Our foundry customers take temperature readings and samples from open steel ladles by hand, and want to move people away from the melt. We need a floor-mounted six-axis industrial arm with a protective cover, fitted with a sampling lance.

1. Payload: 210 kg at the tool flange, lance and its fittings included. Reach: 3.1 m from the base's turning axis to the wrist centre.
2. It must serve stations all round its base. With the lance and hoses on, the wrist must turn at least 160 degrees either way about the forearm, bend 95 degrees either way, and turn the tool 100 degrees either way.
3. Speed, one axis at a time: at least 100 degrees/s on the three main axes and 150 on the wrist axes.
4. The lance takes disposable dip probes with an 18 mm bore. Their contacts sit at least 1.8 m ahead of the tool flange. Cooling air at 2 bar and the thermocouple signal connect at the base.
5. It works in radiant heat, metal splashes, scale and dust, and is washed down. Base, arm and wrist all need protection that doesn't restrict travel.
6. Protection must come off with the arm assembled. The wrist must be exchangeable on site as one unit, and the lance separately.
7. It stands on existing foundations: eight M24 anchors at (±355, ±220) and (±220, ±355) mm from the centre. The tool flange follows ISO 9409-1-125-6-M10.
8. Supply is 400 V three-phase, 13.5 kVA; the control cabinet stands apart. The load must stay up if power fails.
9. Complete mass at most 1,500 kg, liftable folded by crane.
10. Volume: 100 a year.
11. We machine, grind, cut gears, weld, form sheet, mould plastics and assemble. Outside suppliers offer castings, forgings, extrusions, heat treatment, coating, technical textiles, electronics and drive components.

**Design reasoning**

## What 210 kg at 3.1 m asks of the joints

I put the shoulder 350 mm ahead of the base axis, with a 1,350 mm link arm and a 1,400 mm forearm. The tool flange lies 215 mm beyond the wrist centre.

Near level, the payload alone loads axis 2 with 210 × 9.81 × 2.96 = 6,100 N m. On axis 3 it gives 210 × 9.81 × 1.615 = 3,330 N m. The arm's own weight comes on top. These two cases and the heat decide the layout.

## Where weight, heat and service choose the layout

| Question | Alternative | Why it loses | Chosen |
|---|---|---|---|
| Holding axis 2 | A 7,000 N m reducer alone | The payload leaves 900 N m. A link arm of about 200 kg, centred 0.65 m out, already needs 1,275 | Gas-over-oil balancer |
| Wrist motors | On the wrist | 3 × 10.5 kg × 9.81 × 1.4 m = 433 N m more on axis 3, which has about 300 to spare | Behind the elbow, as counterweight |
| Wrist drives | Shafts in one piece | Shafts over 1.2 m long come out with the wrist | Tubes and short shafts, joined by splines |
| Axis 1 stop | Fixed lug | It allows less than one turn | Pawl that a pin throws over |
| Arm cover | Closed cloth tube | It can't pass the wrist guard and lance shield | Four wrap-round covers |

## A balancer that pulls hardest when the arm is level

The cylinder pulls on a pin 200 mm from axis 2 and is shortest with the link arm upright. With the arm level, the oil stands at about 163 bar. The annulus of the 63 mm bore round the 32 mm rod gives 16.3 × 2,313 mm² = 38 kN. At a 193 mm lever that is about 7,300 N m.

Two accumulators keep the force up over the stroke. A burst disc opens at 300 bar, below the accumulators' 350 bar rating. A gauge and a let-down coupling allow service without pressure.

## Six drives against their loads

All six motors are bought servos with resolvers and spring brakes; all six reducers are cycloidal units with their own main bearings. Motor torques below are before losses.

| Axis | Static need, N m | Motor through gearing, rated | Reducer, rated | Speed, deg/s |
|---|---|---|---|---|
| 1 | None; acceleration only | 36 × 201 = 7,236 | 4,900 | 123 |
| 2 | Up to 5,200, estimate | 36 × 235 = 8,460 | 7,000 | 115 |
| 3 | 4,600, estimate | 36 × 219 = 7,884 | 4,900 | 112 |
| 4, 5 | 443 from payload at flange | 11 × 149.5 = 1,645 | 1,250 | 179, 172 |
| 6 | Off-centre payload | 11 × 89 = 979 | 700 | 219 |

Axis 2 is closest to its motor's speed limit: 4,600 rpm / 235 gives 117 degrees/s. Its brake holds 70 × 235 = 16,450 N m. That exceeds the roughly 12,500 N m expected with the balancer empty.

Axis 3 has only 300 N m left. A full 210 kg must therefore have its centre within about 150 mm of the flange; longer loads must be lighter.

## Three shafts through a hot forearm

The forearm is a 200 × 6 mm stainless tube. The payload bends its rear weld with 210 × 9.81 × 1.384 = 2,850 N m. Over a section modulus of 172,000 mm³ that is 17 MPa; wrist weight and motion add to it.

Concentric tubes of 54, 38 and 23 mm run inside. Belts drive the outer two; motor 6 drives the inner one through a coupling. In the wrist, mitre gears and belts carry drives 5 and 6 down the fork's two arms.

The splines are 20, 16 and 12 mm long and engage one after another. Two guide pins enter 10 mm before them. A bush and a guide ring keep the free tube mouths within reach of their lead-ins while the wrist is off.

## Cloth that must fold, metal that must not

The covers are 0.8 mm aluminized glass cloth with hook-and-loop laps. Tucks store length for the links' travel. Drawn out, the cloth from column brim to link strap is at least 1,900 mm, 750 more than the straight path.

The wrist turns too close to its surroundings for loose cloth, so a two-part guard of 2 mm stainless sheet stands round it and turns with axis 4. The guard is open in front and has windows above and below, where the head swings. A separate stainless shield, 520 × 470 mm, stands ahead of the tool bracket.

The lance bends 15 degrees and ends in a 17 mm stem. The probe jams on an 18.6 mm seat. Cooling air leaves through four 6 mm vents behind the probe's mouth, so none gets under the probe.

## Made a hundred times a year

At this volume sand patterns suit the large hollow shapes, while plates and turned parts need only simple jigs.

| Pieces | Material | Process and what it asks |
|---|---|---|
| Base | Cast iron | Sand cast; 4 mm stock on foot and reducer seat |
| Column, link arm | Ductile iron | Cored sand castings; mostly 1.5 degrees of draft |
| Arm housing, fork, head, belt covers | A356 | Sand cast; light where weight loads the arm; every fork X-rayed |
| Forearm | Stainless 304 | Welded, then joint faces cut in line |
| Drive tubes; wrist shafts | 42CrMo4; 42CrMo4 and 16MnCr5 | Turned, broached or splined, seats ground |
| Axis 1 gears | 16MnCr5 | Hobbed, hardened, ground |
| Balancer barrel; head and cap; piston | S355; C45; cast iron | Turned or milled |
| Bearing cartridges; tool bracket | 7075; 6061 | Turned; milled |
| Guard, shields | Stainless 304 | Laser cut, bent, edges brushed |
| Jacket | Aluminized glass cloth | Each cover sewn from flat panels |

## Fourteen leads through a turning column

Six motor cables, six resolver cables, an air hose and a thermocouple lead pass up a 100 mm bore. A 1.4 m loop in the base takes 185 / 1.4 = 132 degrees of twist per metre. Four leads end in the column; ten continue through the link arm. The connector plate and resolver board pull out together for wiring.

## Building and servicing it

Base, reducer 1 and column go together first, then link arm, balancer, elbow and forearm. The tube pack slides in from behind. The bench-built wrist follows on its guide pins while each tube is turned until its spline enters. Motors 4 and 5 tighten their belts on slides. The harness, guard and lance come next, and the cloth last.

For a wrist exchange, the tool's air hose and cable are disconnected, the guard comes off and twelve M10 screws release the joint. The lance leaves at its own flange, with its cable unplugged and one air hose undone.

## Verdict on each need

- **Payload:** to be tested; the static estimate is 94% of axis 3's rating, so the arm's moment must first be worked out part by part.
- **Reach:** met to the stated 3.1 m; 3,095 mm at axis 2's lower limit.
- **Travel:** met; axis 1 turns ±185 degrees, and the dressed wrist ±180, ±110 and ±120. Axes 4 and 6 have no end stops, so only the controller's limits protect the hoses there; monitored limits must be added in the cabinet.
- **Speed:** met by gearing; 112 degrees/s is the slowest main axis and 172 the slowest wrist axis. With full payload it is to be tested: lifting 5,200 N m at 100 degrees/s takes 9.1 kW from a motor rated at 6.5 kW, and axis 3 takes 4,600 × 1.75 = 8.0 kW. Both motors' short-time torque must be confirmed first (on axis 2, 22 N m plus losses at 3,900 rpm), or stronger motors fitted.
- **Lance:** met; the contacts sit 2.01 m ahead, and air and signal connect at the base.
- **Heat, splash and washing:** to be tested, including motor temperature under the cloth. Between hood and guard the forearm relies on its bare stainless tube. The base's skirt ends 172 mm above the floor; connectors and pawl buffers below it need a cover, which isn't in the model yet.
- **Free travel under the cover:** not yet met. With axis 3 between -60 and -120 degrees, one hoop of the hood may be strained by about 1.5%. That hoop must be cut 2% longer, which leaves the hood a little looser when folded. It needs fitting on the first arm.
- **Removal and exchange:** met by the laps, splines and lance joint.
- **Foundation and tool flange:** met in size, with eight 26 mm holes at the given places, and six M10 on 125 mm round an 80 mm pilot. The anchors' pull in a full-speed stop must still be worked out and checked against the buyer's foundation.
- **Supply:** to be tested over a ladle cycle. Axis 2 alone can take 5,200 × 2.0 rad/s = 10.4 kW before losses, so the axes can't all work at full power together. The controller must therefore cap their summed draw at 13.5 kVA, which slows combined moves; the cap has yet to be specified. If 70% of the power reaches the joint, axis 2 with full payload draws 9.1 / 0.7 = 13 kW at 100 degrees/s, and a power factor under 0.96 takes that past 13.5 kVA. The drives' power factor must be settled, and an energy store added or a larger supply asked of the buyer if it is too low.
- **Holding without power:** brake torque is sufficient; axis 2 is worked out above, axis 3 holds 70 × 219 = 15,330 N m against 4,600, and the wrist brakes hold over twice their reducers' ratings; to be tested.
- **Mass:** met; 1,214 kg estimated, perhaps 1,310 when weighed, against 1,500.
- **Lifting folded:** not yet met. Three eyes on the column take a sling; how the folded arm balances in it is to be tested. Before any lift, its centre of gravity must be worked out, and folding angles and sling legs set to keep it between the eyes, with every leg clear of link arm and balancer.
- **Volume:** the processes suit 100 a year.

Three further weak spots remain, all open. The end stops absorb an overrun at setting speed; a full-speed crash means an overhaul. Buffers, and the pawl, lugs and pins that work with them, must be resized to halt the arm and its 210 kg from full speed, even if they are scrap afterwards; that adds weight. First the energy at each stop has to be worked out, then the buffers' stroke and the force on the parts that hold them. The fork casting has little margin against shrinkage voids and carries the payload, so every fork is X-rayed before machining, at some cost. Two small voids are expected in the belt covers, clear of threads and joint faces. Feeders and chills of both castings must be reworked with the foundry.

## Stops, sling and hood before the first ladle

The model below still lacks the changes to stops, lifting and hood, and the cover for connectors and pawl buffers. Stops, lifting, that cover and the sums still owed above hold up its release; the hood can be settled on the first arm.

design.py (build123d, millimetres) builds the pieces and their assembly, and ends with product, the parts list, where each made piece names the folder of its shop programs. Part 1 of 6:

FILE: design.py
"""Six-axis foundry arm, 210 kg at 3.1 m, in an aluminized jacket, with a wrist guard and a sampling lance."""

import math
import random
from collections import namedtuple
from functools import cache

from build123d import *


Ring = namedtuple("Ring", "pcd count m")
Reducer = namedtuple("Reducer", "od pilot back flange nose hub out bore case_ring hub_ring grip")
Motor = namedtuple("Motor", "side flange pilot ring shaft stub key core stator brake length")
Gear = namedtuple("Gear", "module teeth face length hub bore key")
Pulley = namedtuple("Pulley", "teeth bore key hub boss")
Grub = namedtuple("Grub", "bore hub z turn")
Stop = namedtuple("Stop", "r y lug")
Clip = namedtuple("Clip", "seat groove thickness rim")
Lead = namedtuple("Lead", "d finish across over")
Key = namedtuple("Key", "width height length sunk")
Bearing = namedtuple("Bearing", "bore od width")
Spline = namedtuple("Spline", "teeth x length")
Cut = namedtuple("Cut", "kind at d top bottom was lead")
Tuck = namedtuple("Tuck", "row way hoops")

# Every link has X forward, Y to the robot's left and Z up. Angles are the controller's.
SHOULDER_X, SHOULDER_Z = 350, 675
LINK_LENGTH, ELBOW_DROP, FOREARM_LENGTH, FLANGE_X = 1350, -41, 1400, 215
POSE = {"A1": 0, "A2": -126, "A3": 75, "A4": 8, "A5": 69, "A6": -20}
RANGE = {"A1": (-185, 185), "A2": (-140, -5), "A3": (-120, 155), "A4": (-350, 350), "A5": (-125, 125), "A6": (-350, 350)}
DRESSED_RANGE = {"A4": (-180, 180), "A5": (-110, 110), "A6": (-120, 120)}  # the controller's software limits while guard, lance and hoses are on

# Shop standards
PITCH = {3: 0.5, 4: 0.7, 5: 0.8, 6: 1, 8: 1.25, 10: 1.5, 12: 1.75, 16: 2, 20: 2.5, 24: 3}
FINE, SET_SCREW = 1.5, 6  # the pitch of ports, plugs and glands; M6 x 6
CLEARANCE = {3: 3.4, 4: 4.5, 6: 6.6, 8: 9, 10: 11, 12: 13.5, 16: 17.5, 24: 26}
CAP_HEAD = {3: (5.5, 2.5), 4: (7, 3), 6: (10, 5), 8: (13, 6), 10: (16, 8), 12: (18, 10), 16: (24, 14)}  # ISO 4762
STOCK, DRAFT, LEAD = 4, 1.5, 0.8  # on castings; lead-in chamfer
RIM_BREAK, RIM_RUN_OUT = 2, 1.5  # the chamfer where a milled face meets the cast skin, and how far that skin may stray
EDGE_BREAK = 0.3  # brushed on to the cut edges of sheet that is too long for the tumbler
SLIP, SNUG, PRESS, SQUEEZE = 0.04, 0.02, 0.06, 0.6  # off or on the shaft; on a seal's lip
DRILL_POINT = 140
THIN_KEY, SMALL_KEY, LARGE_KEY = Key(5, 5, 16, 3), Key(6, 6, 16, 3.5), Key(8, 7, 32, 4)  # DIN 6885-1 A
A4_KEY, A5_KEY = Key(14, 6, 32, 4), Key(8, 5, 20, 3.1)  # DIN 6885-3 A, for hollow shafts

# Mastering: each joint has a reamed zero hole in both its links. At these angles one gauge pin goes through both (axes 1 and 2),
# or a bridge gauge with two pins goes into them (axes 3 to 6, whose holes are blind), and the resolver's reading is stored
MASTERING = {"A1": 0, "A2": -90, "A3": 90, "A4": 0, "A5": 0, "A6": 0}
ZERO_PIN, A1_ZERO_R, A2_ZERO, A3_ZERO_Y, A5_ZERO_Y, ELBOW_GAUGE, WRIST_GAUGE = 8, 268, (225, 20), -215, -128, 105, 60
A4_ZERO_X, A6_ZERO_X = -425, 147

# Cycloidal reducers, from the flange's seat; grip: of screws that pass through the carrier
PILOT_LENGTH, REDUCER_THREAD = 16, {8: 24, 12: 24, 16: 28}
R1 = Reducer(520, 440, 100, 45, 45, 440, 75, 170, Ring(485, 16, 16), Ring(360, 16, 16), 135)
R2 = Reducer(395, 330, 70, 40, 40, 320, 75, 60, Ring(364, 16, 16), Ring(240, 16, 16), 0)
R3 = Reducer(325, 272, 55, 32, 32, 262, 65, 50, Ring(300, 16, 12), Ring(185, 12, 16), 0)
R4 = Reducer(250, 204, 36, 20, 20, 196, 40, 62, Ring(228, 12, 10), Ring(130, 12, 12), 0)
R5 = Reducer(204, 164, 18, 20, 42, 128, 52, 40, Ring(186, 12, 8), Ring(100, 10, 10), 60)
R6 = Reducer(190, 152, 40, 18, 18, 130, 32, 36, Ring(172, 12, 8), Ring(100, 12, 8), 0)
RATIO = {"A1": 67, "A2": 235, "A3": 219, "A4": 89, "A5": 89, "A6": 89}

# Servo motors, from the flange's face
MAIN_MOTOR = Motor(190, 16, 180, Ring(215, 4, 12), 32, 58, Key(10, 8, 40, 5), 104, 205, 262, 305)
WRIST_MOTOR = Motor(130, 12, 110, Ring(145, 4, 8), 24, 50, LARGE_KEY, 72, 135, 175, 205)
PLUG_OUT, PLUG_APART, PLUG_LENGTH = 22, 22, 45

# Gears, belts and bearings
A1_PINION = Gear(2.5, 32, 30, 50, 56, MAIN_MOTOR.shaft, MAIN_MOTOR.key)
A1_WHEEL = Gear(2.5, 96, 26, 28, 190, 160, Key(12, 8, 24, 5))
BACKLASH = 0.15
MITRE_MODULE, MITRE_TEETH, MITRE_FACE, MITRE_FRONT, MITRE_BACK, MITRE_HUB = 3, 25, 15, 28, 55, 48
SHIM = 1  # peeled in steps of 0.05: behind each mitre gear to its mounting distance, and under the long shafts' front snap rings to 0.05 of end play
CROSS_SHIM, A5_SHIM, A6_SHIM = Bearing(20.1, 28, SHIM), Bearing(30.1, 47, SHIM), Bearing(17.1, 30, SHIM)
BELT_PITCH, BELT_WIDTH, BELT_TOOTH, BELT_BACK, BELT_CORD, PULLEY_WIDTH = 8, 20, 3.4, 2.2, 0.69, 24  # high-power 8M, ISO 13050
MOTOR_PULLEY, CROSS_PULLEY = Pulley(25, WRIST_MOTOR.shaft, LARGE_KEY, 42, 26), Pulley(30, 20, SMALL_KEY, 26, 3)
A4_PULLEY, A5_PULLEY = Pulley(42, 50, None, 66, 3), Pulley(42, 35, None, 44, 4)  # shrunk on
CROSS_BEARING, CROSS_SEAL, HEAD_BEARING = Bearing(20, 42, 12), Bearing(25, 35, 7), Bearing(120, 150, 16)
SHAFT_BEARING, A5_BEARING, A6_BEARING = Bearing(50, 72, 12), Bearing(35, 55, 10), Bearing(20, 32, 7)
LARGE_NEEDLES, LARGE_SEAL, LARGE_BALLS, LARGE_THRUST = Bearing(30, 37, 12), Bearing(30, 37, 4), Bearing(30, 37, 4), Bearing(30.1, 47, 4)
SMALL_NEEDLES, SMALL_SEAL, SMALL_BALLS, SMALL_THRUST = Bearing(17, 23, 12), Bearing(17, 23, 3), Bearing(17, 23, 4), Bearing(17.1, 30, 4)
A4_CLIP, A5_CLIP, A6_CLIP, PULLEY_CLIP = Clip(45, 44, 1.5, 48.6), Clip(30, 29, 1.5, 33.6), Clip(17, 16.4, 1.2, 19.9), Clip(55, 56.2, 1.5, 51.6)
SPLINE_MODULE, SPLINE_ANGLE, SPLINE_PLAY, SPLINE_RELIEF = 0.5, 25, 0.04, 8
A4_SPLINE, A5_SPLINE, A6_SPLINE = Spline(85, 770, 20), Spline(57, 728, 16), Spline(31, 682, 12)  # they engage one after another, the stoutest first
IDLER_D, IDLER_STUD, IDLER_THROW, IDLER_GRIP = 80, 36, 3, 56
A5_IDLER, A6_IDLER = (-135, 22.9), (-103, 31.7)  # they draw an 824 and a 656 belt tight
COUPLING_D, COUPLING_HUB, COUPLING_GAP = 55, 30, 18
TUBE_SEAL, HEAD_SEAL = Bearing(110, 140, 12), Bearing(HEAD_BEARING.bore, 140, 7)

# Base
FOOT, FOOT_CORNER, FOOT_T, BASE_TOP = 830, 180, 32, 230
FLOOR_HOLE, ANCHOR_SEAT, ANCHOR_SUNK, EYE_RADIUS = (355, 220), 50, 2, 420  # each M24 anchor has a spot face for its 44 washer
BELL = [(335, FOOT_T), (322, 60), (282, 180), (276, BASE_TOP + STOCK)]
BELL_ROOM = [(312, -STOCK), (300, 55), (260, 172), (245, 184), (217, 186), (215, BASE_TOP + STOCK)]
BASE_RIB, BASE_RIB_T = [(290, FOOT_T), (385, FOOT_T), (372, 150), (270, 215)], 36
TUNNEL_W, TUNNEL_H, TUNNEL_Z, TUNNEL_WALL = 300, 90, 92, 20
PANEL_T, MOTOR_SOCKET_Y, DATA_SOCKET, EARTH_STUD = 3, -85, (0, 112), (-25, 65)
AIR_SOCKET, PROBE_SOCKET = (22, 5), (-22, 5)
POST_LENGTH, POST_AT, FRAME_T = 90, (34, 141), 20  # plate and entry frame pull out together, like a drawer
BOARD, BOARD_HOLES, BOARD_AT, BOARD_STAND = (76, 116, 1.6), (66, 106), (0, 78), 40
RESOLVER_PLUGS, BUS_PLUG = [(u, v) for v in (34, 12, -10) for u in (-31, 31)], (0, -50)  # on the board

# Column
RECESS = 5  # a link's seat round its reducer's hub
COLUMN_FOOT = BASE_TOP + R1.out - RECESS
BRIM_R, BRIM_Z, DECK_Z, MOTOR1_Z, GEAR_ROOM_Z = 425, 322, 352, 370, 344
MOTOR1_X = -A1_PINION.module * (A1_PINION.teeth + A1_WHEEL.teeth) / 2
A1_GEAR_Z = MOTOR1_Z - MAIN_MOTOR.stub
DRUM_R, DRUM_Y, MOTOR2_Y = 214, 165, 100
BOWL_X, BOWL_R, BOWL_WALL, BOWL_RIBS = -95, 228, 16, (430, 510)
BOWL_RIB = [(0, 22), (4, 14), (40, 8)]  # height and thickness; thinner than the wall, so that its root freezes with it
BOWL_RIM = [(-420, 590), (-200, 560), (-60, 600), (60, 670), (170, 790)]
CHEEK, CHEEK_Y = [(135, 325), (330, 325), (505, 490), (500, 540), (135, 700)], DRUM_Y - 15
CHEEK_WEB, CHEEK_POCKETS = 32, [[(165, 370), (235, 370), (310, 720), (165, 585)], [(295, 370), (350, 370), (470, 485), (470, 720), (371, 720)]]
HORN = [(-323, 315), (-385, 315), (-450, 560), (-452, 690), (-400, 725), (-350, 700), (-323, 580)]
HORN_POCKET = [(-345, 345), (-374, 345), (-430, 565), (-430, 622), (-352, 622), (-345, 575)]
HORN_Y, PIVOT_X, PIVOT_CORE = (-148, 24), -400, 42
BUTTRESS, BUTTRESS_Y = [(-340, 320), (70, 320), (70, 360), (-140, 575), (-365, 690), (-340, 575)], (-143, -122)  # takes the balancer's pull
TUBE_BORE, TUBE_LENGTH, SEAL_TRACK = 100, 245, (-68, -30)
SLING_EYES = [(0, 315, 366), (-200, -320, 347), (200, -320, 347)]  # the robot is lifted folded, by a three-leg sling; the base's eyes lift the base alone

# Link arm: x, from y, to y, from z, to z
LINK_ROWS = [(0, -165, -80, -168, 168), (225, -185, -76, -155, 135), (450, -222, -94, -145, 108), (675, -258, -132, -140, 100),
             (900, -285, -170, -138, 104), (1125, -292, -197, -137, 120), (LINK_LENGTH, -280, -200, -138, 138)]
LINK_WALL, LINK_CORNER, HUB_WALL, HUB_FLOOR, HUB_COVER_T = 12, 32, 34, 30, 3
LOW_HUB_R, LOW_HUB_Y, TOP_HUB_R, TOP_HUB_Y = 180, (-175, -70), 150, (-290, -190)
LINK_WINDOWS, GROMMET_D, GROMMET_LENGTH, GROMMET_BEAD = [(350, -75), (1025, -176)], TUBE_BORE, 34, 3
CRANK, CRANK_R, CRANK_W = 200, 52, 75  # from axis 2 to the balancer's pin, and the ear that holds it

# Stops, which are met just past each range. Their buffers take an overrun at setting speed; a stop that is struck harder is replaced
OVERTRAVEL, BUFFER_D, BUFFER_H, BUFFER_STUD = 2, 63, 50, (12, 16)
A2_STOP, A3_STOP = Stop(235, -40, 60), Stop(200, -165, 56)  # buffers on the link arm meet a cast lug on column and arm housing
A3_LUG_H, A3_LUG_FILLET = 28 - A3_STOP.y, 6
A3_LUG_FOOT = [(168, -25), (232, -8), (242, 43), (168, 70)]  # it ties the lug to drum and nose; corners by radius and angle
A3_LUG_POCKET, A3_POCKET_DEPTH = [(193, 8), (217, 6), (217, 29), (193, 27)], 50  # in the lug's end; corners by radius and angle
A3_LUG_ROOM = [(100, -20), (189, -20), (189, 100), (160, 125), (100, 115)]  # the core hollows lug and foot into a closed box
DRAG_R, STOP_PIN_D, STOP_PIN_Z, STOP_PIN_SEAT = 380, 50, (230, 356), 50  # axis 1: the column's pin throws a pawl over on to one of two buffers
PAWL_Y, PAWL_Z, PAWL_LENGTH, PAWL_HUB, PAWL_T, PAWL_TILT, PAWL_WING, PAWL_BUFFER_D = -365, 80, 209, 45, 25, 33, 110, 80
PAWL_HEAD, PAWL_WAIST, PAWL_WAIST_AT, PAWL_WAIST_R = (97, 24), 42, 165, 40  # a horn of the head bears on the pin's side until the wing lands on the foot
PAWL_WASHER, PAWL_PIN_SEAT, PAWL_PLAY = Bearing(50.5, 76, 8), 38, 1

# Balancer, from its rear pivot
EYE_BORE, EYE_OD, EYE_W, EYE_REACH, ROD_THREAD, ROD_THREAD_LENGTH = 40, 92, 35, 85, 24, 30
PIN_SEAT_D, PIN_SEAT, PIN_COLLAR_D, PIN_COLLAR, PIN_FILLET, PIN_WASHER = 50, 30, 66, 10, 2, Bearing(17, 52, 6)
CAP_T, BARREL_OD, BARREL_PILOT, BARREL_BORE, BARREL_LENGTH, BARREL_RING = 20, 106, 104, 63, 286, Ring(88, 6, 8)  # the buffer of axis 2 is solid before the 251 of stroke end
MANIFOLD, GALLERY_Z, ACCUMULATOR_AT, ACCUMULATOR_D, ACCUMULATOR_LENGTH = (278, 110, 64), 24, 108, 104, 275
GAUGE_X, CHARGE_X, BURST_X = 75, -65, 116
ROD_D, ROD_LENGTH, ROD_FLATS, OIL_ROOM = 32, 305, (27, 12), 30
ROD_CHROME = 0.025  # the rod is ground under size, and is 32 f7 once it is plated
PISTON_T, PISTON_NOSE, PISTON_LAND, PISTON_SEAL, SPANNER_HOLES = 48, (44, 20), 8, Bearing(55, BARREL_BORE, 8), Ring(42, 2, 8)
ROD_SPIGOT, ROD_CONE, PISTON_GLAND, PISTON_CORD, BACK_UP_RING = (25, 14), 2, (29, -9.7, -5), 2.5, Bearing(25, 29, 1.4)
ROD_WIPER, BREATHER, BREATHER_AT = Bearing(ROD_D, 42, 7), (8, 8), [(27, 0)]
ROD_BUSH, BUSH_FLANGE, ROD_SEAL, PORT_SEAL = Bearing(ROD_D, 40, 16), (48, 4), Bearing(ROD_D, 40, 6), Bearing(20.7, 28, 1.5)

# Arm housing
ELBOW_R, ELBOW_WALL, R3_Y, MOTOR3_Y, NOSE_X = 178, 18, -130, 90, 215  # the drum's wall feeds the reducer's seat ring as it freezes
CASE_X, CASE_W, CASE_H, CASE_WALL, BULKHEAD_X = -193, 224, 430, 20, (-137, -119)
PLATE_T, BELL_LENGTH, HARNESS_EYE = 12, 95, (-279, 0)
WRIST_MOTOR_Z = 136.3  # draws a 544 belt tight; motors 4 and 5 stand on slides, which are set while the middle of the case is still open
PLATE_W, PLATE_GAP, SLIDE_TRAVEL, SLIDE_WASHER = 132, 3, 4, Bearing(8.4, 16, 1.6)
PLATE_SCREWS, SLIDE_SCREWS = [(u, v) for u in (-50, 50) for v in (-102, 102)], [(u, s * v) for u, v in ((85, 102), (182, 98)) for s in (-1, 1)]
PLATE_DOWELS = [(0, v) for v in (-102, 102)]
BEARING_X, RETAINER, RETAINER_SCREWS = -135, (84, 156, 3), [(u, v) for u in (-20, 20) for v in (-66, 66)]

# Forearm
FOREARM_D, DRAIN_SCREWS = 200, (375, 510)
FOREARM_WALL, WELD_BEVEL = 6, 5  # each end is bevelled at 45 degrees, and the flange's spigot backs the weld's root
REAR_SHAFT_D, A5_TUBE_BORE = {"A4": 54, "A5": 38, "A6": 23}, 26  # drawn tubes, straightened to 0.3; the thinnest runs to 3,250 rpm, three fifths of its first whirl
SECOND_BEARING, BEARING_SPACER = Bearing(20, 27, 4), Bearing(20.1, 22, 105)  # with the rear bearing it holds the axis 6 tube square
GUIDE_RING, GUIDE_RING_X = Bearing(36.9, 40, 4), 710  # it keeps the mouth of the axis 5 tube within 0.75 of the middle, and the lead-ins catch 1.3
STEADY_X, STEADY_T, STEADY_WINDOWS = 765, 5, Ring(128, 5, 48)  # with the wrist off it keeps the tubes within 0.5 of the middle; with it on they run clear
STEADY_BUSH, STEADY_FLANGE = Bearing(55, 60, 12), (68, 2)
FOREARM_FLANGE_D, FOREARM_FLANGE_T, FOREARM_PILOT, FOREARM_RING = 250, 16, 180, Ring(228, 12, 10)
FOREARM_PIN, FOREARM_PIN_TURNS, GUIDE_HOLE = 10, (180, 30), 10.2  # the first pin clocks the joint in a slot; at the wrist both lead the splines by 10
GUIDE_PIN, NOSE_DOWEL = (50, 20), (30, 14)  # length, and how deep it is pressed in

# Wrist, from the point where its axes meet
FORK_X, ADAPTER_X, CROSS5_X, CROSS6_X = -375, -434, -280, -195
FORK_R, FORK_TAIL_R, FORK_NECK_R, FORK_GAP, FORK_FLOOR, FORK_SIDE, FORK_RIM = 124, 82, 125, 99, 122, 165, 19
THROAT_R, THROAT_ANGLE = 57, 55
HEAD_R, HEAD_HUB_R, HEAD_SIDE, R6_X = 95, 88, 90, 160
CARTRIDGE_D, CARTRIDGE_Y, CARTRIDGE_T = 82, (58, 160), 8
CARTRIDGE_RING, TRUNNION_RING, TRUNNION_Y = Ring(98, 4, 6), Ring(101, 6, 8), 134
FORK_EYES, HEAD_SEAL_Y = (140, 134), FORK_FLOOR - HEAD_BEARING.width - 1  # left and right eye as cast; the seal lies flush with the floor of the bearing's seat, its lip toward the dirt
PULLEY_Y, COVER_T, COVER_H, COVER_WALL = 163, 7, 38, 5
COVER_BOSSES = [(45, -50), (45, 50), (-200, 0)]
TOOL_RING, TOOL_OD, TOOL_PILOT, TOOL_PIN = Ring(125, 6, 10), 160, 80, 10  # ISO 9409-1-125-6-M10

# Wrist guard
GUARD_X, GUARD_FLAT_X, GUARD_Y, GUARD_Z, GUARD_BEVEL = (-500, 185), (-450, 135), 210, 138, 45
GUARD_WINDOW_X, GUARD_WINDOW_Y, SHEET_T, SEAM_GAP = -250, 112, 2, 3
GUARD_NOTCH = (120, 80)  # round the forearm in each rear lip: its diameter, and its centre from the fold
SEAM_SCREWS, CLAMP_XS, CLAMP_Z = (-265, -340, -415), (-270, -15), -20
BEVEL_HOLES, FLAT_HOLE, GUARD_HOLE_D = (-15, -245), (-380, 150), 6  # they let wash water out
CLAMP_BORE, CLAMP_W, CLAMP_STAND = 80, 50, 55

# Tool, from the flange's face
DISC_D, DISC_T = 180, 16
BRACKET, BRACKET_WALL, FRONT_PLATE_T = (230, 108, 92), 15, 12
FRONT_SCREWS = [(u, v) for u in (-107.5, 107.5) for v in (-38, 38)]
STAY_SCREWS, STAY_T, TOOL_CLAMP, TOOL_CLAMP_TILT = (50, 80), 8, (160, 166), 48
AIR_INLET_X, AIR_OUTLETS, NIPPLE_XS, NIPPLE_LENGTH = 52, [(75, 25), (75, -25)], (340, 255), 25
UNION_AT, UNION_TILT, UNION_LENGTH = (135, 21, -198), 35, 50  # in the longer air hose
GLAND_X, GLAND_THREAD, SOCKET_THREAD, SOCKET_LENGTH, LEAD_PLUG = 475, (14, 10), (12, 8), 22, (16, 46)  # the lead unplugs where it enters the lance
LANCE_D, LANCE_WALL, LANCE_JOINT_X, LANCE_FLANGE_D, LANCE_FLANGE_T, LANCE_RING = 60.3, 2.6, 295, 125, 12, Ring(100, 6, 8)
LANCE_BEND_X, LANCE_BEND_R, LANCE_BEND = 830, 300, 15
LANCE_LEG = 620
WRAP_X, WRAP_STEP = 808, 32
WRAP_RADII = [36, 53, 58, 57, 52, 55, 58, 53, 50, 54, 52, 49, 53, 52, 54, 58, 56, 60, 62, 58, 52, 38]
SHIELD_X, SHIELD_W, SHIELD_H, SHIELD_Z, SHIELD_CORNER, SHIELD_RIM = 548, 520, 470, 55, 100, 14
SHIELD_SCREWS, SHIELD_SCREW_Y = (215, 175, -72, -137), 22
SPINE, GUSSET, STRAP = (440, 90, 8), (100, 115, 6), (145, 50, 5)

# Jacket. A hoop: its centre, its tilt about Y, and its radii at even steps round it.
CLOTH = 0.8  # aluminized glass cloth
WELT = (12, 0.25)  # half width and slope of a hook-and-loop closure's lap
SKIRT_SEAM, COVER_SEAM, SLEEVE_SEAM, HOOD_SEAM = 4, 6, 3, 13  # the line of corners along which each cover opens
STRAP_T, STRAP_W, NECK_STRAP_X, HOSE_HANGER = 3, 25, 443, (492, -160, ELBOW_DROP)
LINK_STRAP_X, CUFF_X, TUCK_GAP = 820, 965, 7
CORD_D, CORD_ENDS = 3, [[(448, 28), (500, 6), (522, -9), (545, -23), (595, -35), (650, -40)], [(448, 24), (462, 6), (473, -12), (490, -28), (502, -45), (500, -62), (493, -78)]]  # of the neck's drawstring
SKIRT = [((0, 0, z), 0, (r,) * 4) for z, r in ((172, 425), (210, 444), (250, 456), (290, 455), (320, BRIM_R + STRAP_T))]
HOSE_SLEEVE_D, HOSE_STEP = 74, 9
HOSE_START = [(436, -114, 140), (458, -133, 100), (482, -153, 48)]  # on the arm
HOSE_LOOP = [(455, -110, -218), (483, -50, -359), (604, 20, -427), (738, 110, -393), (851, 190, -321), (948, 255, -215), (1025, 275, -85)]  # on the arm
HOSE_ARCH = [(85, 262, -18), (182, 250, 21), (314, 215, 65), (410, 150, 58), (402, 90, -31), (342, 62, -145)]  # on the fork
HOSE_END = [(260, 8, 124), (360, 15, 104), (420, 15, 97)]  # on the tool

# Harness: each lead with its place in the bundle, and the loops that give axes 1 to 3 their whole range
POWER_LEADS = [Lead(d, "orange rubber", *spot) for d, spot in zip((14, 14, 14, 11, 11, 11), ((23, 17), (-21, 17), (21, 0), (6, 0), (-7, 0), (-20, 0)))]
RESOLVER_LEADS = [Lead(7, "green rubber", *spot) for spot in ((-5, -23), (5, -23), (-15, -13), (-5, -13), (5, -13), (15, -13))]
AIR_LEAD, PROBE_LEAD = Lead(16, "black rubber", 6, 15), Lead(6, "light grey rubber", -8, 13)
BASE_LOOP = [(-120, -170, 48), (0, -215, 45), (150, -155, 45), (215, -10, 45), (185, 125, 45), (100, 190, 45), (25, 158, 45)]  # 1.4 m twist by 130 degrees a metre
SHOULDER_LOOP = [(10, 0, 500), (14, 12, 680), (62, 34, 840), (200, 36, 915), (320, 22, 920), (402, 0, 948), (402, -34, 1018), (325, -38, 1047), (242, -6, 1020), (175, -5, 975)]  # on the column
ELBOW_LOOP = [(-60, -95, -285), (55, -45, -240), (130, 0, -205), (150, 95, -140), (100, 160, -125), (45, 185, -155), (15, 180, -215), (20, 140, -270),
              (55, 10, -300), (15, -50, -325), (-60, -60, -345)]  # on the arm; it wraps round the back of reducer 3 as the arm swings up and over
COLUMN_COVER = [
    ((0, 0, 320), 0, (428, 428, 428, 428, 428, 428, 428, 428, 428, 428, 428, 428, 428, 428, 428, 428)),
    ((0, 0, 380), 0, (465, 485, 500, 470, 452, 440, 440, 445, 480, 505, 490, 445, 440, 440, 445, 460)),
    ((5, 0, 460), 0, (510, 530, 570, 480, 430, 405, 425, 455, 530, 590, 530, 455, 420, 425, 450, 525)),
    ((10, -10, 550), 0, (540, 575, 600, 495, 410, 375, 395, 465, 550, 670, 530, 440, 385, 390, 435, 545)),
    ((30, -15, 650), 0, (570, 595, 605, 485, 380, 345, 360, 450, 555, 700, 545, 400, 350, 360, 410, 525)),
    ((50, -25, 715), 0, (540, 590, 605, 450, 310, 290, 310, 410, 555, 725, 520, 365, 320, 330, 380, 495)),
    ((55, -45, 770), 0, (505, 570, 610, 385, 255, 235, 255, 335, 540, 730, 460, 325, 285, 285, 340, 455)),
    ((85, -65, 815), 0, (440, 490, 550, 360, 240, 205, 225, 285, 525, 735, 395, 285, 250, 250, 295, 395)),
    ((165, -50, 850), 0, (360, 390, 375, 290, 240, 185, 165, 160, 170, 185, 200, 220, 230, 260, 305, 350)),
    ((205, -48, 880), 0, (305, 325, 340, 295, 240, 195, 185, 195, 210, 225, 240, 235, 235, 250, 290, 305)),
    ((230, -62, 910), 0, (275, 270, 285, 275, 220, 190, 190, 215, 235, 250, 240, 220, 215, 225, 255, 265)),
    ((240, -105, 935), 0, (250, 240, 205, 175, 165, 175, 205, 240, 250, 255, 205, 175, 165, 175, 205, 240)),
]
SLEEVE = [
    COLUMN_COVER[-1],
    ((240, -110, 968), 4, (275, 265, 230, 200, 190, 200, 230, 260, 270, 290, 230, 200, 190, 200, 235, 270)),
    ((200, -130, 1010), 11, (255, 245, 220, 205, 190, 195, 210, 235, 245, 270, 220, 190, 180, 190, 220, 250)),
    ((150, -155, 1065), 20, (220, 230, 230, 215, 200, 195, 200, 210, 220, 235, 205, 175, 170, 175, 205, 225)),
    ((100, -175, 1130), 29, (205, 210, 205, 190, 180, 180, 190, 205, 210, 215, 195, 175, 170, 175, 195, 210)),
    ((50, -200, 1200), 36, (200, 200, 185, 170, 160, 165, 185, 205, 200, 205, 180, 160, 155, 165, 190, 205)),
    ((-5, -220, 1255), 43, (190, 185, 170, 155, 150, 160, 190, 215, 200, 200, 170, 150, 145, 155, 185, 200)),
    ((-55, -220, 1290), 49, (188, 185, 168, 150, 142, 155, 185, 205, 195, 190, 165, 145, 140, 155, 185, 195)),
]
WAIST = ((-122, -215, -580), 180, (175, 172, 155, 138, 130, 138, 155, 172, 175, 172, 160, 138, 130, 138, 160, 172))  # where the hood closes on the sleeve
HOOD = [
    ((445, 0, -41), 90, (103, 103, 103, 103, 103, 103, 103, 103, 103, 103, 103, 103, 103, 103, 103, 103)),
    ((420, -10, 0), 93, (185, 110, 85, 90, 110, 125, 140, 145, 145, 140, 120, 105, 90, 75, 95, 180)),
    ((370, -10, 20), 98, (200, 120, 95, 90, 100, 130, 150, 170, 170, 155, 135, 105, 82, 68, 115, 195)),
    ((300, -10, 40), 105, (220, 135, 100, 90, 100, 130, 170, 195, 200, 180, 145, 105, 72, 54, 110, 225)),
    ((225, -20, 45), 112, (235, 210, 180, 180, 205, 205, 200, 215, 215, 193, 183, 195, 225, 235, 212, 195)),
    ((135, -20, 60), 119, (255, 285, 280, 305, 335, 300, 270, 270, 275, 260, 270, 315, 315, 340, 270, 245)),
    ((60, 5, 35), 126, (300, 300, 300, 345, 400, 335, 285, 285, 310, 305, 340, 370, 340, 370, 315, 285)),
    ((-20, 0, 0), 133, (340, 340, 330, 360, 410, 375, 320, 320, 340, 335, 400, 360, 335, 360, 365, 335)),
    ((-100, -15, -45), 140, (400, 390, 340, 340, 390, 405, 355, 350, 370, 390, 430, 345, 320, 340, 375, 405)),
    ((-140, -35, -120), 147, (405, 385, 330, 330, 365, 385, 350, 350, 350, 405, 420, 360, 300, 300, 330, 400)),
    ((-155, -55, -205), 154, (402, 395, 320, 310, 355, 355, 325, 330, 305, 390, 400, 350, 300, 265, 300, 355)),
    ((-160, -75, -290), 161, (335, 365, 310, 305, 330, 320, 295, 295, 270, 355, 375, 335, 300, 270, 260, 325)),
    ((-145, -110, -375), 168, (285, 325, 295, 295, 310, 280, 255, 230, 255, 320, 325, 300, 280, 270, 260, 225)),
    ((-140, -145, -440), 174, (200, 275, 275, 280, 295, 255, 210, 220, 260, 290, 290, 270, 250, 245, 245, 235)),
    ((-110, -215, -500), 180, (235, 220, 205, 195, 190, 195, 205, 220, 235, 220, 205, 195, 190, 195, 205, 220)),
]
COVER_FOLDS = [
    (358, 55, 380, 31, 70, 22), (14, 36, 36, 17, 70, 26), (32, 20, 64, 0, 60, 22), (40, 61, 36, 16, 80, 24), (12, 47, 42, 55, 70, 22),
    (48, 69, 60, 43, 60, 22), (54, 52, 102, 28, 60, 24), (56, 65, 98, 41, 60, 18), (50, 44, 84, 31, 50, 18), (52, 44, 50, 20, 80, 16),
    (50, 31, 94, 25, 90, 18), (48, 20, 100, 14, 80, 18), (98, 32, 114, 14, 60, 22), (92, 42, 150, 45, 60, 20), (86, 35, 154, 44, 60, 22),
    (166, 55, 154, 34, 60, 14), (70, 61, 182, 65, 70, 14), (38, 25, 48, 28, 60, 16), (58, 40, 54, 31, 50, 14), (64, 39, 70, 32, 50, 14),
    (8, 18, 30, 23, 70, 16), (8, 9, 40, 2, 60, 16), (358, 75, 402, 66, 70, 14),
]
SLEEVE_FOLDS = [
    (22, 31, 96, 8, 60, 22), (350, 47, 466, 14, 70, 24), (0, 59, 108, 33, 60, 22), (10, 63, 90, 85, 60, 20), (28, 63, 116, 58, 50, 16),
    (356, 82, 450, 92, 60, 20), (0, 6, 36, 26, 60, 22), (2, 15, 18, 35, 50, 20), (70, 77, 126, 74, 60, 20),
]
HOOD_FOLDS = [
    (90, 46, 80, 75, 80, 26), (84, 73, 80, 87, 60, 22), (80, 84, 156, 77, 70, 22), (140, 81, 160, 34, 70, 20), (86, 27, 152, 74, 70, 20),
    (54, 27, 136, 44, 70, 22), (106, 38, 122, 83, 100, 24), (94, 47, 98, 89, 110, 26), (52, 27, 108, 44, 70, 18), (106, 39, 90, 47, 70, 14),
    (82, 74, 38, 65, 60, 20), (44, 66, 36, 56, 60, 14), (88, 64, 50, 52, 60, 18), (96, 53, 44, 52, 50, 16), (70, 85, 36, 68, 60, 16),
    (76, 92, 42, 85, 60, 20), (48, 86, 34, 70, 50, 14), (130, 27, 168, 47, 50, 16), (44, 0, 122, 26, 50, 16), (128, 27, 34, 25, 50, 16),
    (178, 13, 104, 11, 40, 10), (168, 22, 116, 19, 40, 10), (182, 60, 92, 93, 70, 22), (172, 87, 186, 63, 70, 14),
]
# Tucks hold the cloth that the folded arm does not need. A tuck: the row of corners at its lip, the way that it runs from there, and its hoops
# Drawn out, cover and sleeve are at least 1,900 from brim to link strap, and the hood 1,950 from neck to link strap. Anywhere in the ranges
# of axes 2 and 3 that is 750 and 900 more than the straight way between the straps, which takes the cloth round castings and motors.
COVER_TUCKS = [
    Tuck(1, 1, [((5, -5, 465), -10, (450, 470, 480, 455, 415, 385, 395, 450, 545, 585, 520, 440, 400, 405, 425, 440)),
                ((20, -15, 580), -20, (480, 510, 515, 465, 395, 345, 335, 385, 510, 590, 510, 395, 355, 370, 410, 455))]),
]
SLEEVE_TUCKS = [
    Tuck(8, 1, [((100, -175, 1130), 29, (170, 175, 165, 170, 190, 165, 145, 155))]),
    Tuck(12, 1, [((35, -205, 1215), 38, (160, 135, 110, 165, 185, 150, 135, 155))]),
    Tuck(16, 1, [((-55, -220, 1290), 49, (150, 125, 105, 145, 175, 150, 130, 145))]),
]
HOOD_TUCKS = [
    Tuck(8, 1, [((170, -20, 20), 105, (210, 215, 215, 235, 258, 250, 222, 210, 210, 204, 226, 262, 282, 278, 230, 195)),
                ((115, -20, -20), 97, (265, 275, 285, 295, 295, 282, 262, 265, 280, 305, 318, 315, 315, 320, 295, 265))]),
    Tuck(24, -1, [((-150, -85, -315), 170, (270, 290, 280, 285, 305, 300, 275, 240, 230, 285, 315, 305, 280, 260, 240, 235)),
                  ((-135, -55, -205), 181, (320, 315, 295, 300, 335, 355, 345, 335, 330, 325, 335, 320, 290, 270, 280, 305))]),
    Tuck(28, -1, [((-110, -180, -365), 184, (195, 240, 275, 285, 275, 250, 215, 190, 200, 200, 195, 185, 180, 185, 190, 190))]),
]


# Ways to draw

def sin(degrees):
    return math.sin(math.radians(degrees))


def cos(degrees):
    return math.cos(math.radians(degrees))


def tan(degrees):
    return math.tan(math.radians(degrees))


def polar(r, degrees, centre=(0, 0)):
    return centre[0] + r * cos(degrees), centre[1] + r * sin(degrees)


def spots(ring, centre=(0, 0)):
    return [polar(ring.pcd / 2, 360 * (k + 0.5) / ring.count, centre) for k in range(ring.count)]


def up(x=0, y=0, z=0):
    return Plane((x, y, z), (1, 0, 0), (0, 0, 1))


def down(x=0, y=0, z=0):
    return Plane((x, y, z), (1, 0, 0), (0, 0, -1))


def left(x=0, y=0, z=0):
    return Plane((x, y, z), (1, 0, 0), (0, 1, 0))


def right(x=0, y=0, z=0):
    return Plane((x, y, z), (1, 0, 0), (0, -1, 0))


def front(x=0, y=0, z=0):
    return Plane((x, y, z), (0, 0, 1), (1, 0, 0))


def rear(x=0, y=0, z=0):
    return Plane((x, y, z), (0, 0, 1), (-1, 0, 0))


def outline(points, radius=0):
    with BuildSketch() as sketch:
        area = sum(a[0] * b[1] - a[1] * b[0] for a, b in zip(points, [*points[1:], points[0]]))
        Polygon(*(points if area > 0 else points[::-1]), align=None)
        if radius:
            fillet(sketch.vertices(), radius)
    return sketch.face()


def turned(profile, plane=Plane.XY):
    """A solid of revolution about the plane's normal, from (radius, height) corners."""
    with BuildPart() as part:
        revolve(Plane.XZ * outline(profile), Axis.Z)
    return plane * part.solid()


def rod(d, z0, z1, plane=Plane.XY, draft=0):
    """A round from z0 to z1; with draft it narrows toward z1."""
    return turned([(0, z0), (d / 2, z0), (d / 2 - abs(z1 - z0) * tan(draft), z1), (0, z1)], plane)


def slab(face, z0, z1, plane=Plane.XY, draft=0):
    with BuildPart() as part:
        extrude(Pos(0, 0, z0) * face, z1 - z0, taper=draft)
    return plane * part.solid()


def oblong(w, h, radius=0, centre=(0, 0)):
    return outline([(centre[0] + u * w / 2, centre[1] + v * h / 2) for u, v in ((-1, -1), (1, -1), (1, 1), (-1, 1))], radius)


def stadium(length, width):
    with BuildSketch() as sketch:
        SlotOverall(length, width)
    return sketch.face()


def pear(r0, x1, r1):
    """The outline round a circle at the origin and another at x1, behind it."""
    turn = math.degrees(math.acos((r0 - r1) / x1))
    with BuildSketch() as sketch:
        with BuildLine():
            nose = ThreePointArc(polar(r0, -turn), (r0, 0), polar(r0, turn))
            tail = ThreePointArc(polar(r1, turn, (x1, 0)), (x1 - r1, 0), polar(r1, -turn, (x1, 0)))
            Line(nose @ 1, tail @ 0)
            Line(tail @ 1, nose @ 0)
        make_face()
    return sketch.face()


def parted(u0, u1, v0, v1, radius):
    """A rounded box section that is parted along v = 0, with draft both ways."""
    lean = tan(DRAFT)
    with BuildSketch() as sketch:
        Polygon((u0, 0), (u0 - v0 * lean, v0), (u1 + v0 * lean, v0), (u1, 0), (u1 - v1 * lean, v1), (u0 + v1 * lean, v1), align=None)
        fillet([v for v in sketch.vertices() if abs(v.Y) > 1], radius)
    return sketch.face()


def roofed(solid, plane, z0, z1):
    """What lies between z0 and z1 of the plane, its ends drafted from a parting through the plane's X."""
    reach, lean = 450, 450 * tan(1.1)
    roof = outline([(0, z0), (reach, z0 + lean), (reach, z1 - lean), (0, z1), (-reach, z1 - lean), (-reach, z0 + lean)])
    return solid & (plane * slab(roof, -reach, reach, Plane.YZ))


def stepped(outside, inside=(), lead=LEAD):
    """The corners of a turned piece, outside and inside, from (diameter, from, to) steps, with a chamfer on each free edge."""
    def corners(steps, way):
        points = []
        for k, (d, z0, z1) in enumerate(steps):
            c0, c1 = (min(lead, way * (d - steps[n][0]) / 4) if 0 <= n < len(steps) else lead for n in (k - 1, k + 1))
            points += [(d / 2 - way * c0, z0), (d / 2, z0 + c0)] if d and c0 > 0.13 else [(d / 2, z0)]
            points += [(d / 2, z1 - c1), (d / 2 - way * c1, z1)] if d and c1 > 0.13 else [(d / 2, z1)]
        return points
    return corners(outside, 1), corners(inside or [(0, outside[0][1], outside[-1][2])], -1)


def lathed(profile):
    return turned([*profile[0], *profile[1][::-1]])


# Machined features. Heights count from the plane of their set-up.

def faced(d, z=0, was=0, at=((0, 0),), rise=STOCK + 5):
    return Cut("face", at, d, z + rise, z, was, 0)


def skimmed(w, h, z=0, at=((0, 0),), rise=STOCK + 5):
    return Cut("skim", at, (w, h), z + rise, z, 0, 0)


def bored(d, top, bottom, was=0, at=((0, 0),), lead=LEAD):
    return Cut("bore", at, d, top, bottom, was, lead)


def drilled(d, at, depth, top=0):
    return Cut("drill", at, d, top, top - depth, 0, 0)


def reamed(d, at, depth, top=0):
    return Cut("ream", at, d, top, top - depth, d - 0.2, 0.5)


def tapped(m, at, depth, top=0):
    return Cut("tap", at, m, top, top - depth, round(m - PITCH[m], 1), 0)


def ported(m, at, depth, top=0):
    return Cut("tap", at, m, top, top - depth, m - FINE, 0)


def pitch_of(cut):
    return FINE if cut.d - cut.was == FINE else PITCH.get(cut.d, 0)


def pin_slot(d, at, depth):
    """It takes a dowel across its width only."""
    return Cut("slot", at, (d + 4, d + SLIP), 0, -depth, 0, 0)


def slotted(key, at):
    return Cut("slot", at, (key.length, key.width), 0, -key.sunk, 0, 0)


def spigot(d, outer, top, bottom):
    """A shoulder that leaves a pilot of that diameter standing."""
    return Cut("spigot", ((0, 0),), outer, top, bottom, d, 0)


def channel(width, length, depth):
    return Cut("channel", ((0, 0),), (width, length), 0, -depth, 0, 0)


def flatted(width, across, depth, at):
    return Cut("flat", at, (width, across), 0, -depth, 0, 0)


def eased(d, at, top=0):
    """A chamfer on the mouth of a round."""
    return Cut("mouth", at, d, top, top - LEAD / 2, d, LEAD / 2)


def broken(rim):
    """A chamfer along the rim of a milled face, which lies to the left of that wire."""
    return Cut("rim", ((0, 0),), max(rim.bounding_box().size), 0, -RIM_BREAK - RIM_RUN_OUT, rim, RIM_BREAK)


def drill_depth(cut):
    """Where the drill's full diameter ends."""
    return cut.bottom - {"drill": 0, "ream": 0.6, "tap": 2.5 * pitch_of(cut)}[cut.kind]


def swept(cut):
    """What one feature takes away."""
    if cut.kind in ("skim", "channel", "flat", "slot"):
        return slab((stadium if cut.kind == "slot" else oblong)(*cut.d), cut.bottom, cut.top)
    if cut.kind == "rim":
        vee = outline([(RIM_RUN_OUT, cut.bottom), (RIM_RUN_OUT - cut.bottom + 1, 1), (RIM_RUN_OUT + cut.bottom - 1, 1)])
        bevel = Solid.sweep(Plane(cut.was @ 0, (cut.was % 0).cross(Vector(0, 0, 1)), -(cut.was % 0)) * vee, cut.was, transition=Transition.RIGHT)
        run_out = turned([(0, cut.bottom), (1 - cut.bottom, 1), (0, 1)])
        return bevel if cut.was.is_closed else bevel + [Pos(cut.was @ t + (cut.was % t).cross(Vector(0, 0, RIM_RUN_OUT))) * run_out for t in (0, 1)]
    r = cut.d / 2
    if cut.kind == "mouth":
        return rod(cut.d + 2 * cut.lead, cut.top, cut.bottom, draft=45)
    profile = [(0, cut.top), *([(r + cut.lead, cut.top)] if cut.lead else []), (r, cut.top - cut.lead), (r, cut.bottom)]
    if cut.kind in ("tap", "ream"):
        r = cut.was / 2
        profile += [(r, cut.bottom), (r, drill_depth(cut))]
    return turned([*profile, (0, cut.bottom if cut.kind in ("face", "bore") else drill_depth(cut) - r / tan(DRILL_POINT / 2))])


def machine(setups):
    if setups:
        add([plane * Pos(u, v) * tool for plane, cuts in setups.values() for cut, tool in zip(cuts, map(swept, cuts)) for u, v in cut.at], mode=Mode.SUBTRACT)


def holes(d, at, z0, z1, plane=Plane.XY):
    tool = rod(d, z0, z1)
    add([plane * Pos(u, v) * tool for u, v in at], mode=Mode.SUBTRACT)


def keyway_top(bore, key):
    return bore / 2 + key.height - key.sunk + 0.3


def keyway(bore, key, z0, z1):
    top = keyway_top(bore, key)
    add(slab(oblong(top, key.width, centre=(top / 2, 0)), z0, z1), mode=Mode.SUBTRACT)


def key_seat(d, z, key=SMALL_KEY):
    """The floor of a keyway in a shaft along Z."""
    return front(d / 2 - key.sunk, 0, z).location


def grub_seat(grub, r):
    """A plane across a hub's set screw, r from the axis."""
    return Plane((*polar(r, grub.turn), grub.z), (0, 0, 1), (*polar(1, grub.turn), 0))


def grub_hole(grub):
    return {"set screw": (grub_seat(grub, grub.hub / 2), [tapped(SET_SCREW, [(0, 0)], (grub.hub - grub.bore) / 2 + 3)])} if grub else {}


def grease_ports(*seats):
    return {f"grease port {k}": (seat, [ported(20, [(0, 0)], 22, 3)]) for k, seat in enumerate(seats, 1)}


def zero_hole(*seats):
    return {f"zero hole {k}": (seat, [reamed(ZERO_PIN, [(0, 0)], ZERO_PIN)]) for k, seat in enumerate(seats, 1)}


def buffer_holes(at):
    return tapped(BUFFER_STUD[0], at, BUFFER_STUD[1] + 3)


def stop_lug(stop, rays, setback, height):
    """A fixed lug, drafted from the parting: it lies between two rays from the axis, set back from each by what the buffers stand off."""
    start, end, grown = *rays, -stop.y * tan(DRAFT)
    turn = lambda r: math.degrees(math.asin((setback - grown) / r))
    inner, outer = ([polar(r, angle) for angle in (start + turn(r), (start + end) / 2, end - turn(r))] for r in (stop.r - BUFFER_D / 2 - grown, stop.r + BUFFER_D / 2 + 6 + grown))
    return slab(outline(outer + inner[::-1]), 0, height, draft=DRAFT)


# Folded sheet. A facet: its parent's number and its outer corners, the first two on the fold.

Fold = namedtuple("Fold", "parent start end angle setback back on inward")


def panels(facets, inside, cuts):
    """The flat part of each facet, the way into the sheet from it, and the folds between them."""
    faces = [Face(Wire.make_polygon(points)) for _, points in facets]
    inward = [f.normal_at() * math.copysign(1, f.normal_at().dot(Vector(inside) - f.center())) for f in faces]
    centres, folds, relief = [f.center() for f in faces], [], 1.25 * SHEET_T
    for k, (parent, points) in enumerate(facets[1:], 1):
        a, b = Vector(points[0]), Vector(points[1])
        along, angle = (b - a).normalized(), inward[parent].get_angle(inward[k])
        setback, ways = 2 * SHEET_T * tan(angle / 2), []
        start, end = a + along * (setback + 2 * relief), b - along * (setback + 2 * relief)
        for n in (parent, k):
            way = along.cross(inward[n])
            way *= math.copysign(1, way.dot(centres[n] - a))
            near, far, p, q = way * setback, way * (setback + relief), a - along * relief, b + along * relief
            faces[n] -= Face(Wire.make_polygon([p - way, p + far, start + far, start + near, end + near, end + far, q + far, q - way]))
            ways.append(way)
        folds.append(Fold(parent, start, end, angle, setback, *ways, inward[parent]))
    return [max((f - cuts).faces(), key=lambda piece: piece.area) for f in faces], inward, folds


def brushed(blank, normal=(0, 0, 1), roots=()):
    """A flat blank with its edges broken on both sides, but for those at which it runs on into a fold."""
    with BuildPart() as part:
        add(blank)
        rims = part.faces().filter_by(Axis((0, 0, 0), normal)).edges()
        chamfer([edge for edge in rims if all((edge @ 0.5 - root).length > SHEET_T + EDGE_BREAK for root in roots)], EDGE_BREAK)
    return part.part


def folded(faces, inward, folds):
    roots = [(fold.start + fold.end) / 2 + way * fold.setback for fold in folds for way in (fold.back, fold.on)]
    with BuildPart() as part:
        add([brushed(Solid.extrude(face, way * SHEET_T), way, roots) for face, way in zip(faces, inward)])
        for fold in folds:
            a, b, through = fold.start + fold.back * fold.setback, fold.end + fold.back * fold.setback, fold.inward * SHEET_T
            edge = Face(Wire.make_polygon([a, b, b + through, a + through]))
            revolve(edge.chamfer_2d(EDGE_BREAK, EDGE_BREAK, edge.vertices()), Axis(a + through * 2, fold.inward.cross(fold.back)), fold.angle)
    return part.part


# Cloth

def blend(values, t, closed=False):
    """The smooth curve through values, at place t."""
    k = math.floor(t) if closed else min(max(math.floor(t), 0), len(values) - 2)
    if closed:
        a, b, c, d = (values[(k + i) % len(values)] for i in (-1, 0, 1, 2))
    else:
        a, b, c, d = [2 * values[0] - values[1], *values, 2 * values[-1] - values[-2]][k:k + 4]
    t -= k
    return b + t * (c - a + t * (2 * a - 5 * b + 4 * c - d + t * (3 * (b - c) + d - a))) / 2


def hooped(centre, tilt, radii, around):
    """Points at even steps round a hoop."""
    spokes = (polar(blend(radii, i * len(radii) / around, True), 360 * i / around) for i in range(around))
    return [Vector(centre) + Vector(u * cos(tilt), v, u * sin(tilt)) for u, v in spokes]


def net(hoops, around, along):
    """The smooth cloth over hoops, as rings of points."""
    places = [j / along for j in range((len(hoops) - 1) * along + 1)]
    threads = [[Vector(*(blend(c, t) for c in zip(*spots))) for t in places] for spots in zip(*(hooped(*hoop, around) for hoop in hoops))]
    return [list(ring) for ring in zip(*threads)]

def relief(rings, folds):
    """How far the folds lift each point of the rings. A fold: degrees round and per cent along at each end, width, height."""
    last, around = len(rings) - 1, len(rings[0])
    lift = [[0.0] * around for _ in rings]
    for a0, s0, a1, s1, width, height in folds:
        i0, i1, j0, j1 = a0 * around / 360, a1 * around / 360, s0 * last / 100, s1 * last / 100
        i, j = round((i0 + i1) / 2) % around, min(max(round((j0 + j1) / 2), 1), last)
        du, dv = (rings[j][i] - rings[j][i - 1]).length, (rings[j][i] - rings[j - 1][i]).length
        run = complex((i1 - i0) * du, (j1 - j0) * dv)
        for j in range(max(int(min(j0, j1) - width / dv), 0), min(int(max(j0, j1) + width / dv), last) + 1):
            for i in range(int(min(i0, i1) - width / du), int(max(i0, i1) + width / du) + 1):
                at = complex((i - i0) * du, (j - j0) * dv) / run
                tent = min(1, 4 * at.real, 4 - 4 * at.real) - abs(at.imag * run) * 2 / width
                lift[j][i % around] = math.hypot(lift[j][i % around], height * max(tent, 0))
    return lift


def facing(corners, facet):
    a, b, c = (corners[k] for k in facet)
    return (b - a).cross(c - a).normalized()


def fans(corners, facets):
    """The normals of the facets round each corner."""
    normals = [[] for _ in corners]
    for facet in facets:
        normal = facing(corners, facet)
        for k in facet:
            normals[k].append(normal)
    return normals


def lifted(rings, j, i, by):
    """A point of the smooth cloth, moved outward; a hem stays in its plane."""
    ring = rings[j]
    out = (ring[i + 1] - ring[i - 1]).cross(rings[j + 1][i] - rings[j - 1][i]) if 0 < j < len(rings) - 1 else ring[i] - ring[i - len(ring) // 2]
    return ring[i] + out.normalized() * by


def creased(rings, folds):
    """The cloth broken along its folds, as foil breaks: rows of corners on crests and in troughs, and the facets between them."""
    lift, last, around = relief(rings, folds), len(rings) - 1, len(rings[0])
    high = lambda j, i: lift[min(max(j, 0), last)][i % around]
    sharp = lambda c: abs(4 * high(*c) - sum(high(c[0] + j, c[1] + i) for j, i in ((1, 0), (-1, 0), (0, 1), (0, -1))))
    bands = [(0,), *((j + 1, j) for j in range(2, last - 2, 3)), (last,)]
    spots = [[max(((j, i + k) for j in band for k in (1, 0, 2)), key=sharp) for i in range(0, around, 4)] for band in bands]
    corners, facets, count = [lifted(rings, j, i, lift[j][i]) for row in spots for j, i in row], [], len(spots[0])
    sag = lambda p, q: abs(high(*p) + high(*q) - 2 * high((p[0] + q[0]) // 2, p[1] + (q[1] - p[1]) % around // 2))
    for r, (low, up) in enumerate(zip(spots, spots[1:])):
        for k in range(count):
            n = (k + 1) % count
            a, b, c, d = r * count + k, r * count + n, (r + 1) * count + n, (r + 1) * count + k
            splits = {((a, b, d), (b, c, d)): sag(up[k], low[n]), ((a, b, c), (a, c, d)): sag(low[k], up[n])}
            facets += min(splits, key=lambda pair: (facing(corners, pair[0]).dot(facing(corners, pair[1])) < 0, splits[pair]))
    for _ in range(9):  # the glass weave eases the sharpest creases
        for k, fan in list(enumerate(fans(corners, facets)))[count:-count]:
            if min(map(sum(fan, Vector()).normalized().dot, fan)) < 0.62:
                beside = (k - count, k + count, *(k - k % count + (k + step) % count for step in (-1, 1)))
                corners[k] = sum((corners[n] for n in beside), corners[k] * 6) / 10
    return corners, facets, count


def spliced(corners, facets, count, row, rings):
    """Puts several rings of corners in the place of one row, with plain cloth between them."""
    start, more = row * count, (len(rings) - 1) * count
    kept = [tuple(k + more * (min(facet) >= start) for k in facet) for facet in facets]
    backward = [(b[0] - a[0]).dot(facing(a, (0, count // 3, -count // 3))) < 0 for a, b in zip(rings, rings[1:])]
    sides = [(k, k - k % count + (k + 1) % count) for k in range(start, start + more)]
    splits = [(((a, b, a + count), (b, b + count, a + count)), ((a, b, b + count), (a, b + count, a + count))) for a, b in sides]
    plain = [facet for k, split in enumerate(splits) for facet in split[backward[k // count]]]  # the two layers of a tuck break alike
    return [*corners[:start], *(p for ring in rings for p in ring), *corners[start + count:]], kept + plain, count


def drawn_in(ring, by):
    centre = sum(ring, Vector()) / len(ring)
    return [p + (centre - p).normalized() * by for p in ring]


def turned_back(*rings):
    """The fold at the middle two of four rings, with its corners taken off."""
    return [[p + (q - p).normalized() * 0.4 * TUCK_GAP for p, q in zip(rings[k], rings[k + side])] for k in (1, 2) for side in (-1, 1)]


def tucked(rings, folds, tucks):
    """Creased cloth that turns in at each tuck's row, runs under the outer layer over the tuck's hoops, and comes back."""
    corners, facets, count = creased(rings, folds)
    for row, way, hoops in reversed(tucks):
        lip = [lifted(rings, 3 * row, 4 * k, TUCK_GAP) for k in range(count)]
        there = [rings[3 * row][::4], *(hooped(*hoop, count) for hoop in hoops)]
        back = [drawn_in(ring, TUCK_GAP) for ring in reversed(there)]
        edge, root = turned_back(corners[(row + way) * count:][:count], lip, *there[:2]), turned_back(*there[-2:], *back[:2])
        corners, facets, count = spliced(corners, facets, count, row, [*edge, *there[1:-1], *root, *back[1:]][::-way])
    return corners, facets, count


def seamed(corners, facets, count, line):
    """Raises the lap of a hook-and-loop closure along one line of corners, from hem to hem."""
    rows, wide, laid = len(corners) // count, count + 2, []
    for r in range(rows):
        ring = corners[r * count:][:count]
        p = ring[line]
        before, after = (p + (q - p) * min(WELT[0] / (q - p).length, 0.3) for q in (ring[line - 1], ring[line + 1]))
        rise = WELT[1] * (after - before).length / 2 * (0 < r < rows - 1)
        laid += [*ring[:line], before, drawn_in(ring, -rise)[line], after, *ring[line + 1:]]
    moved = lambda k, beyond: k // count * wide + k % count + 2 * (k % count > line or k % count == line and beyond)
    kept = [tuple(moved(k, any(n % count > line for n in facet)) for k in facet) for facet in facets]
    lap = [facet for a in (r * wide + line + step for r in range(rows - 1) for step in (0, 1)) for facet in ((a, a + 1, a + wide), (a + 1, a + wide + 1, a + wide))]
    return laid, kept + lap, wide


def cloth(corners, facets, count):
    """A tube of cloth over those facets, open at both hems."""
    normals, hems = fans(corners, facets), (slice(0, count), slice(-count, None))
    outs = [sum(around, Vector()).normalized() for around in normals]
    for hem in hems:
        a, b, c = corners[hem][::count // 3][:3]
        square = (b - a).cross(c - a).normalized()
        outs[hem] = [(n - square * n.dot(square)).normalized() for n in outs[hem]]
    outer = [p + n * CLOTH / max(sum(map(n.dot, around)) / len(around), 0.3) for p, n, around in zip(corners, outs, normals)]
    skins = [Face(Wire.make_polygon([layer[k] for k in facet])) for layer in (outer, corners) for facet in facets]
    edges = [Face(Wire.make_polygon([outer[hem][k - 1], outer[hem][k], corners[hem][k], corners[hem][k - 1]])) for hem in hems for k in range(count)]
    return Solid(Shell(skins + edges))


def crinkles(seed, count, span, turn, rise, width, height):
    """Small folds, scattered between two places along a section."""
    dice, folds = random.Random(seed), []
    for _ in range(count):
        a, s, da, ds, size = dice.uniform(0, 360), dice.uniform(*span), dice.uniform(*turn) / 2, dice.uniform(*rise) / 2, dice.uniform(0.6, 1.2)
        folds.append((a - da, s - ds, a + da, s + ds, width * size, height * size))
    return folds


# Base

FLOOR_HOLES = [(s * u, t * v) for u, v in (FLOOR_HOLE, FLOOR_HOLE[::-1]) for s in (-1, 1) for t in (-1, 1)]
EYES = [polar(EYE_RADIUS, a) for a in (-45, 135)]
PANEL = (TUNNEL_H + 2 * TUNNEL_WALL, TUNNEL_W + 2 * TUNNEL_WALL)
PANEL_SEAT = rear(-FOOT / 2, 0, TUNNEL_Z)
PANEL_SCREWS = [(s * (TUNNEL_H + TUNNEL_WALL) / 2, v * TUNNEL_W / 2) for s in (-1, 1) for v in (-1, 0, 1)]
PAWL_SEAT = right(0, PAWL_T / 2 + PAWL_WASHER.width + PAWL_Y, PAWL_Z)
PAWL_BUFFERS = [(s * PAWL_WING, PAWL_Y) for s in (-1, 1)]
PANEL_RIM = [(z - TUNNEL_Z, side * (PANEL[1] / 2 + 4 - (z + STOCK) * tan(DRAFT))) for side in (-1, 1) for z in (FOOT_T + 2 * RIM_BREAK, TUNNEL_Z + PANEL[0] / 2)[::-side]]


def foot_outline():
    a, b = FOOT / 2, FOOT / 2 - FOOT_CORNER
    return outline([(a, b), (b, a), (-b, a), (-a, b), (-a, -b), (-b, -a), (b, -a), (a, -b)], 40)
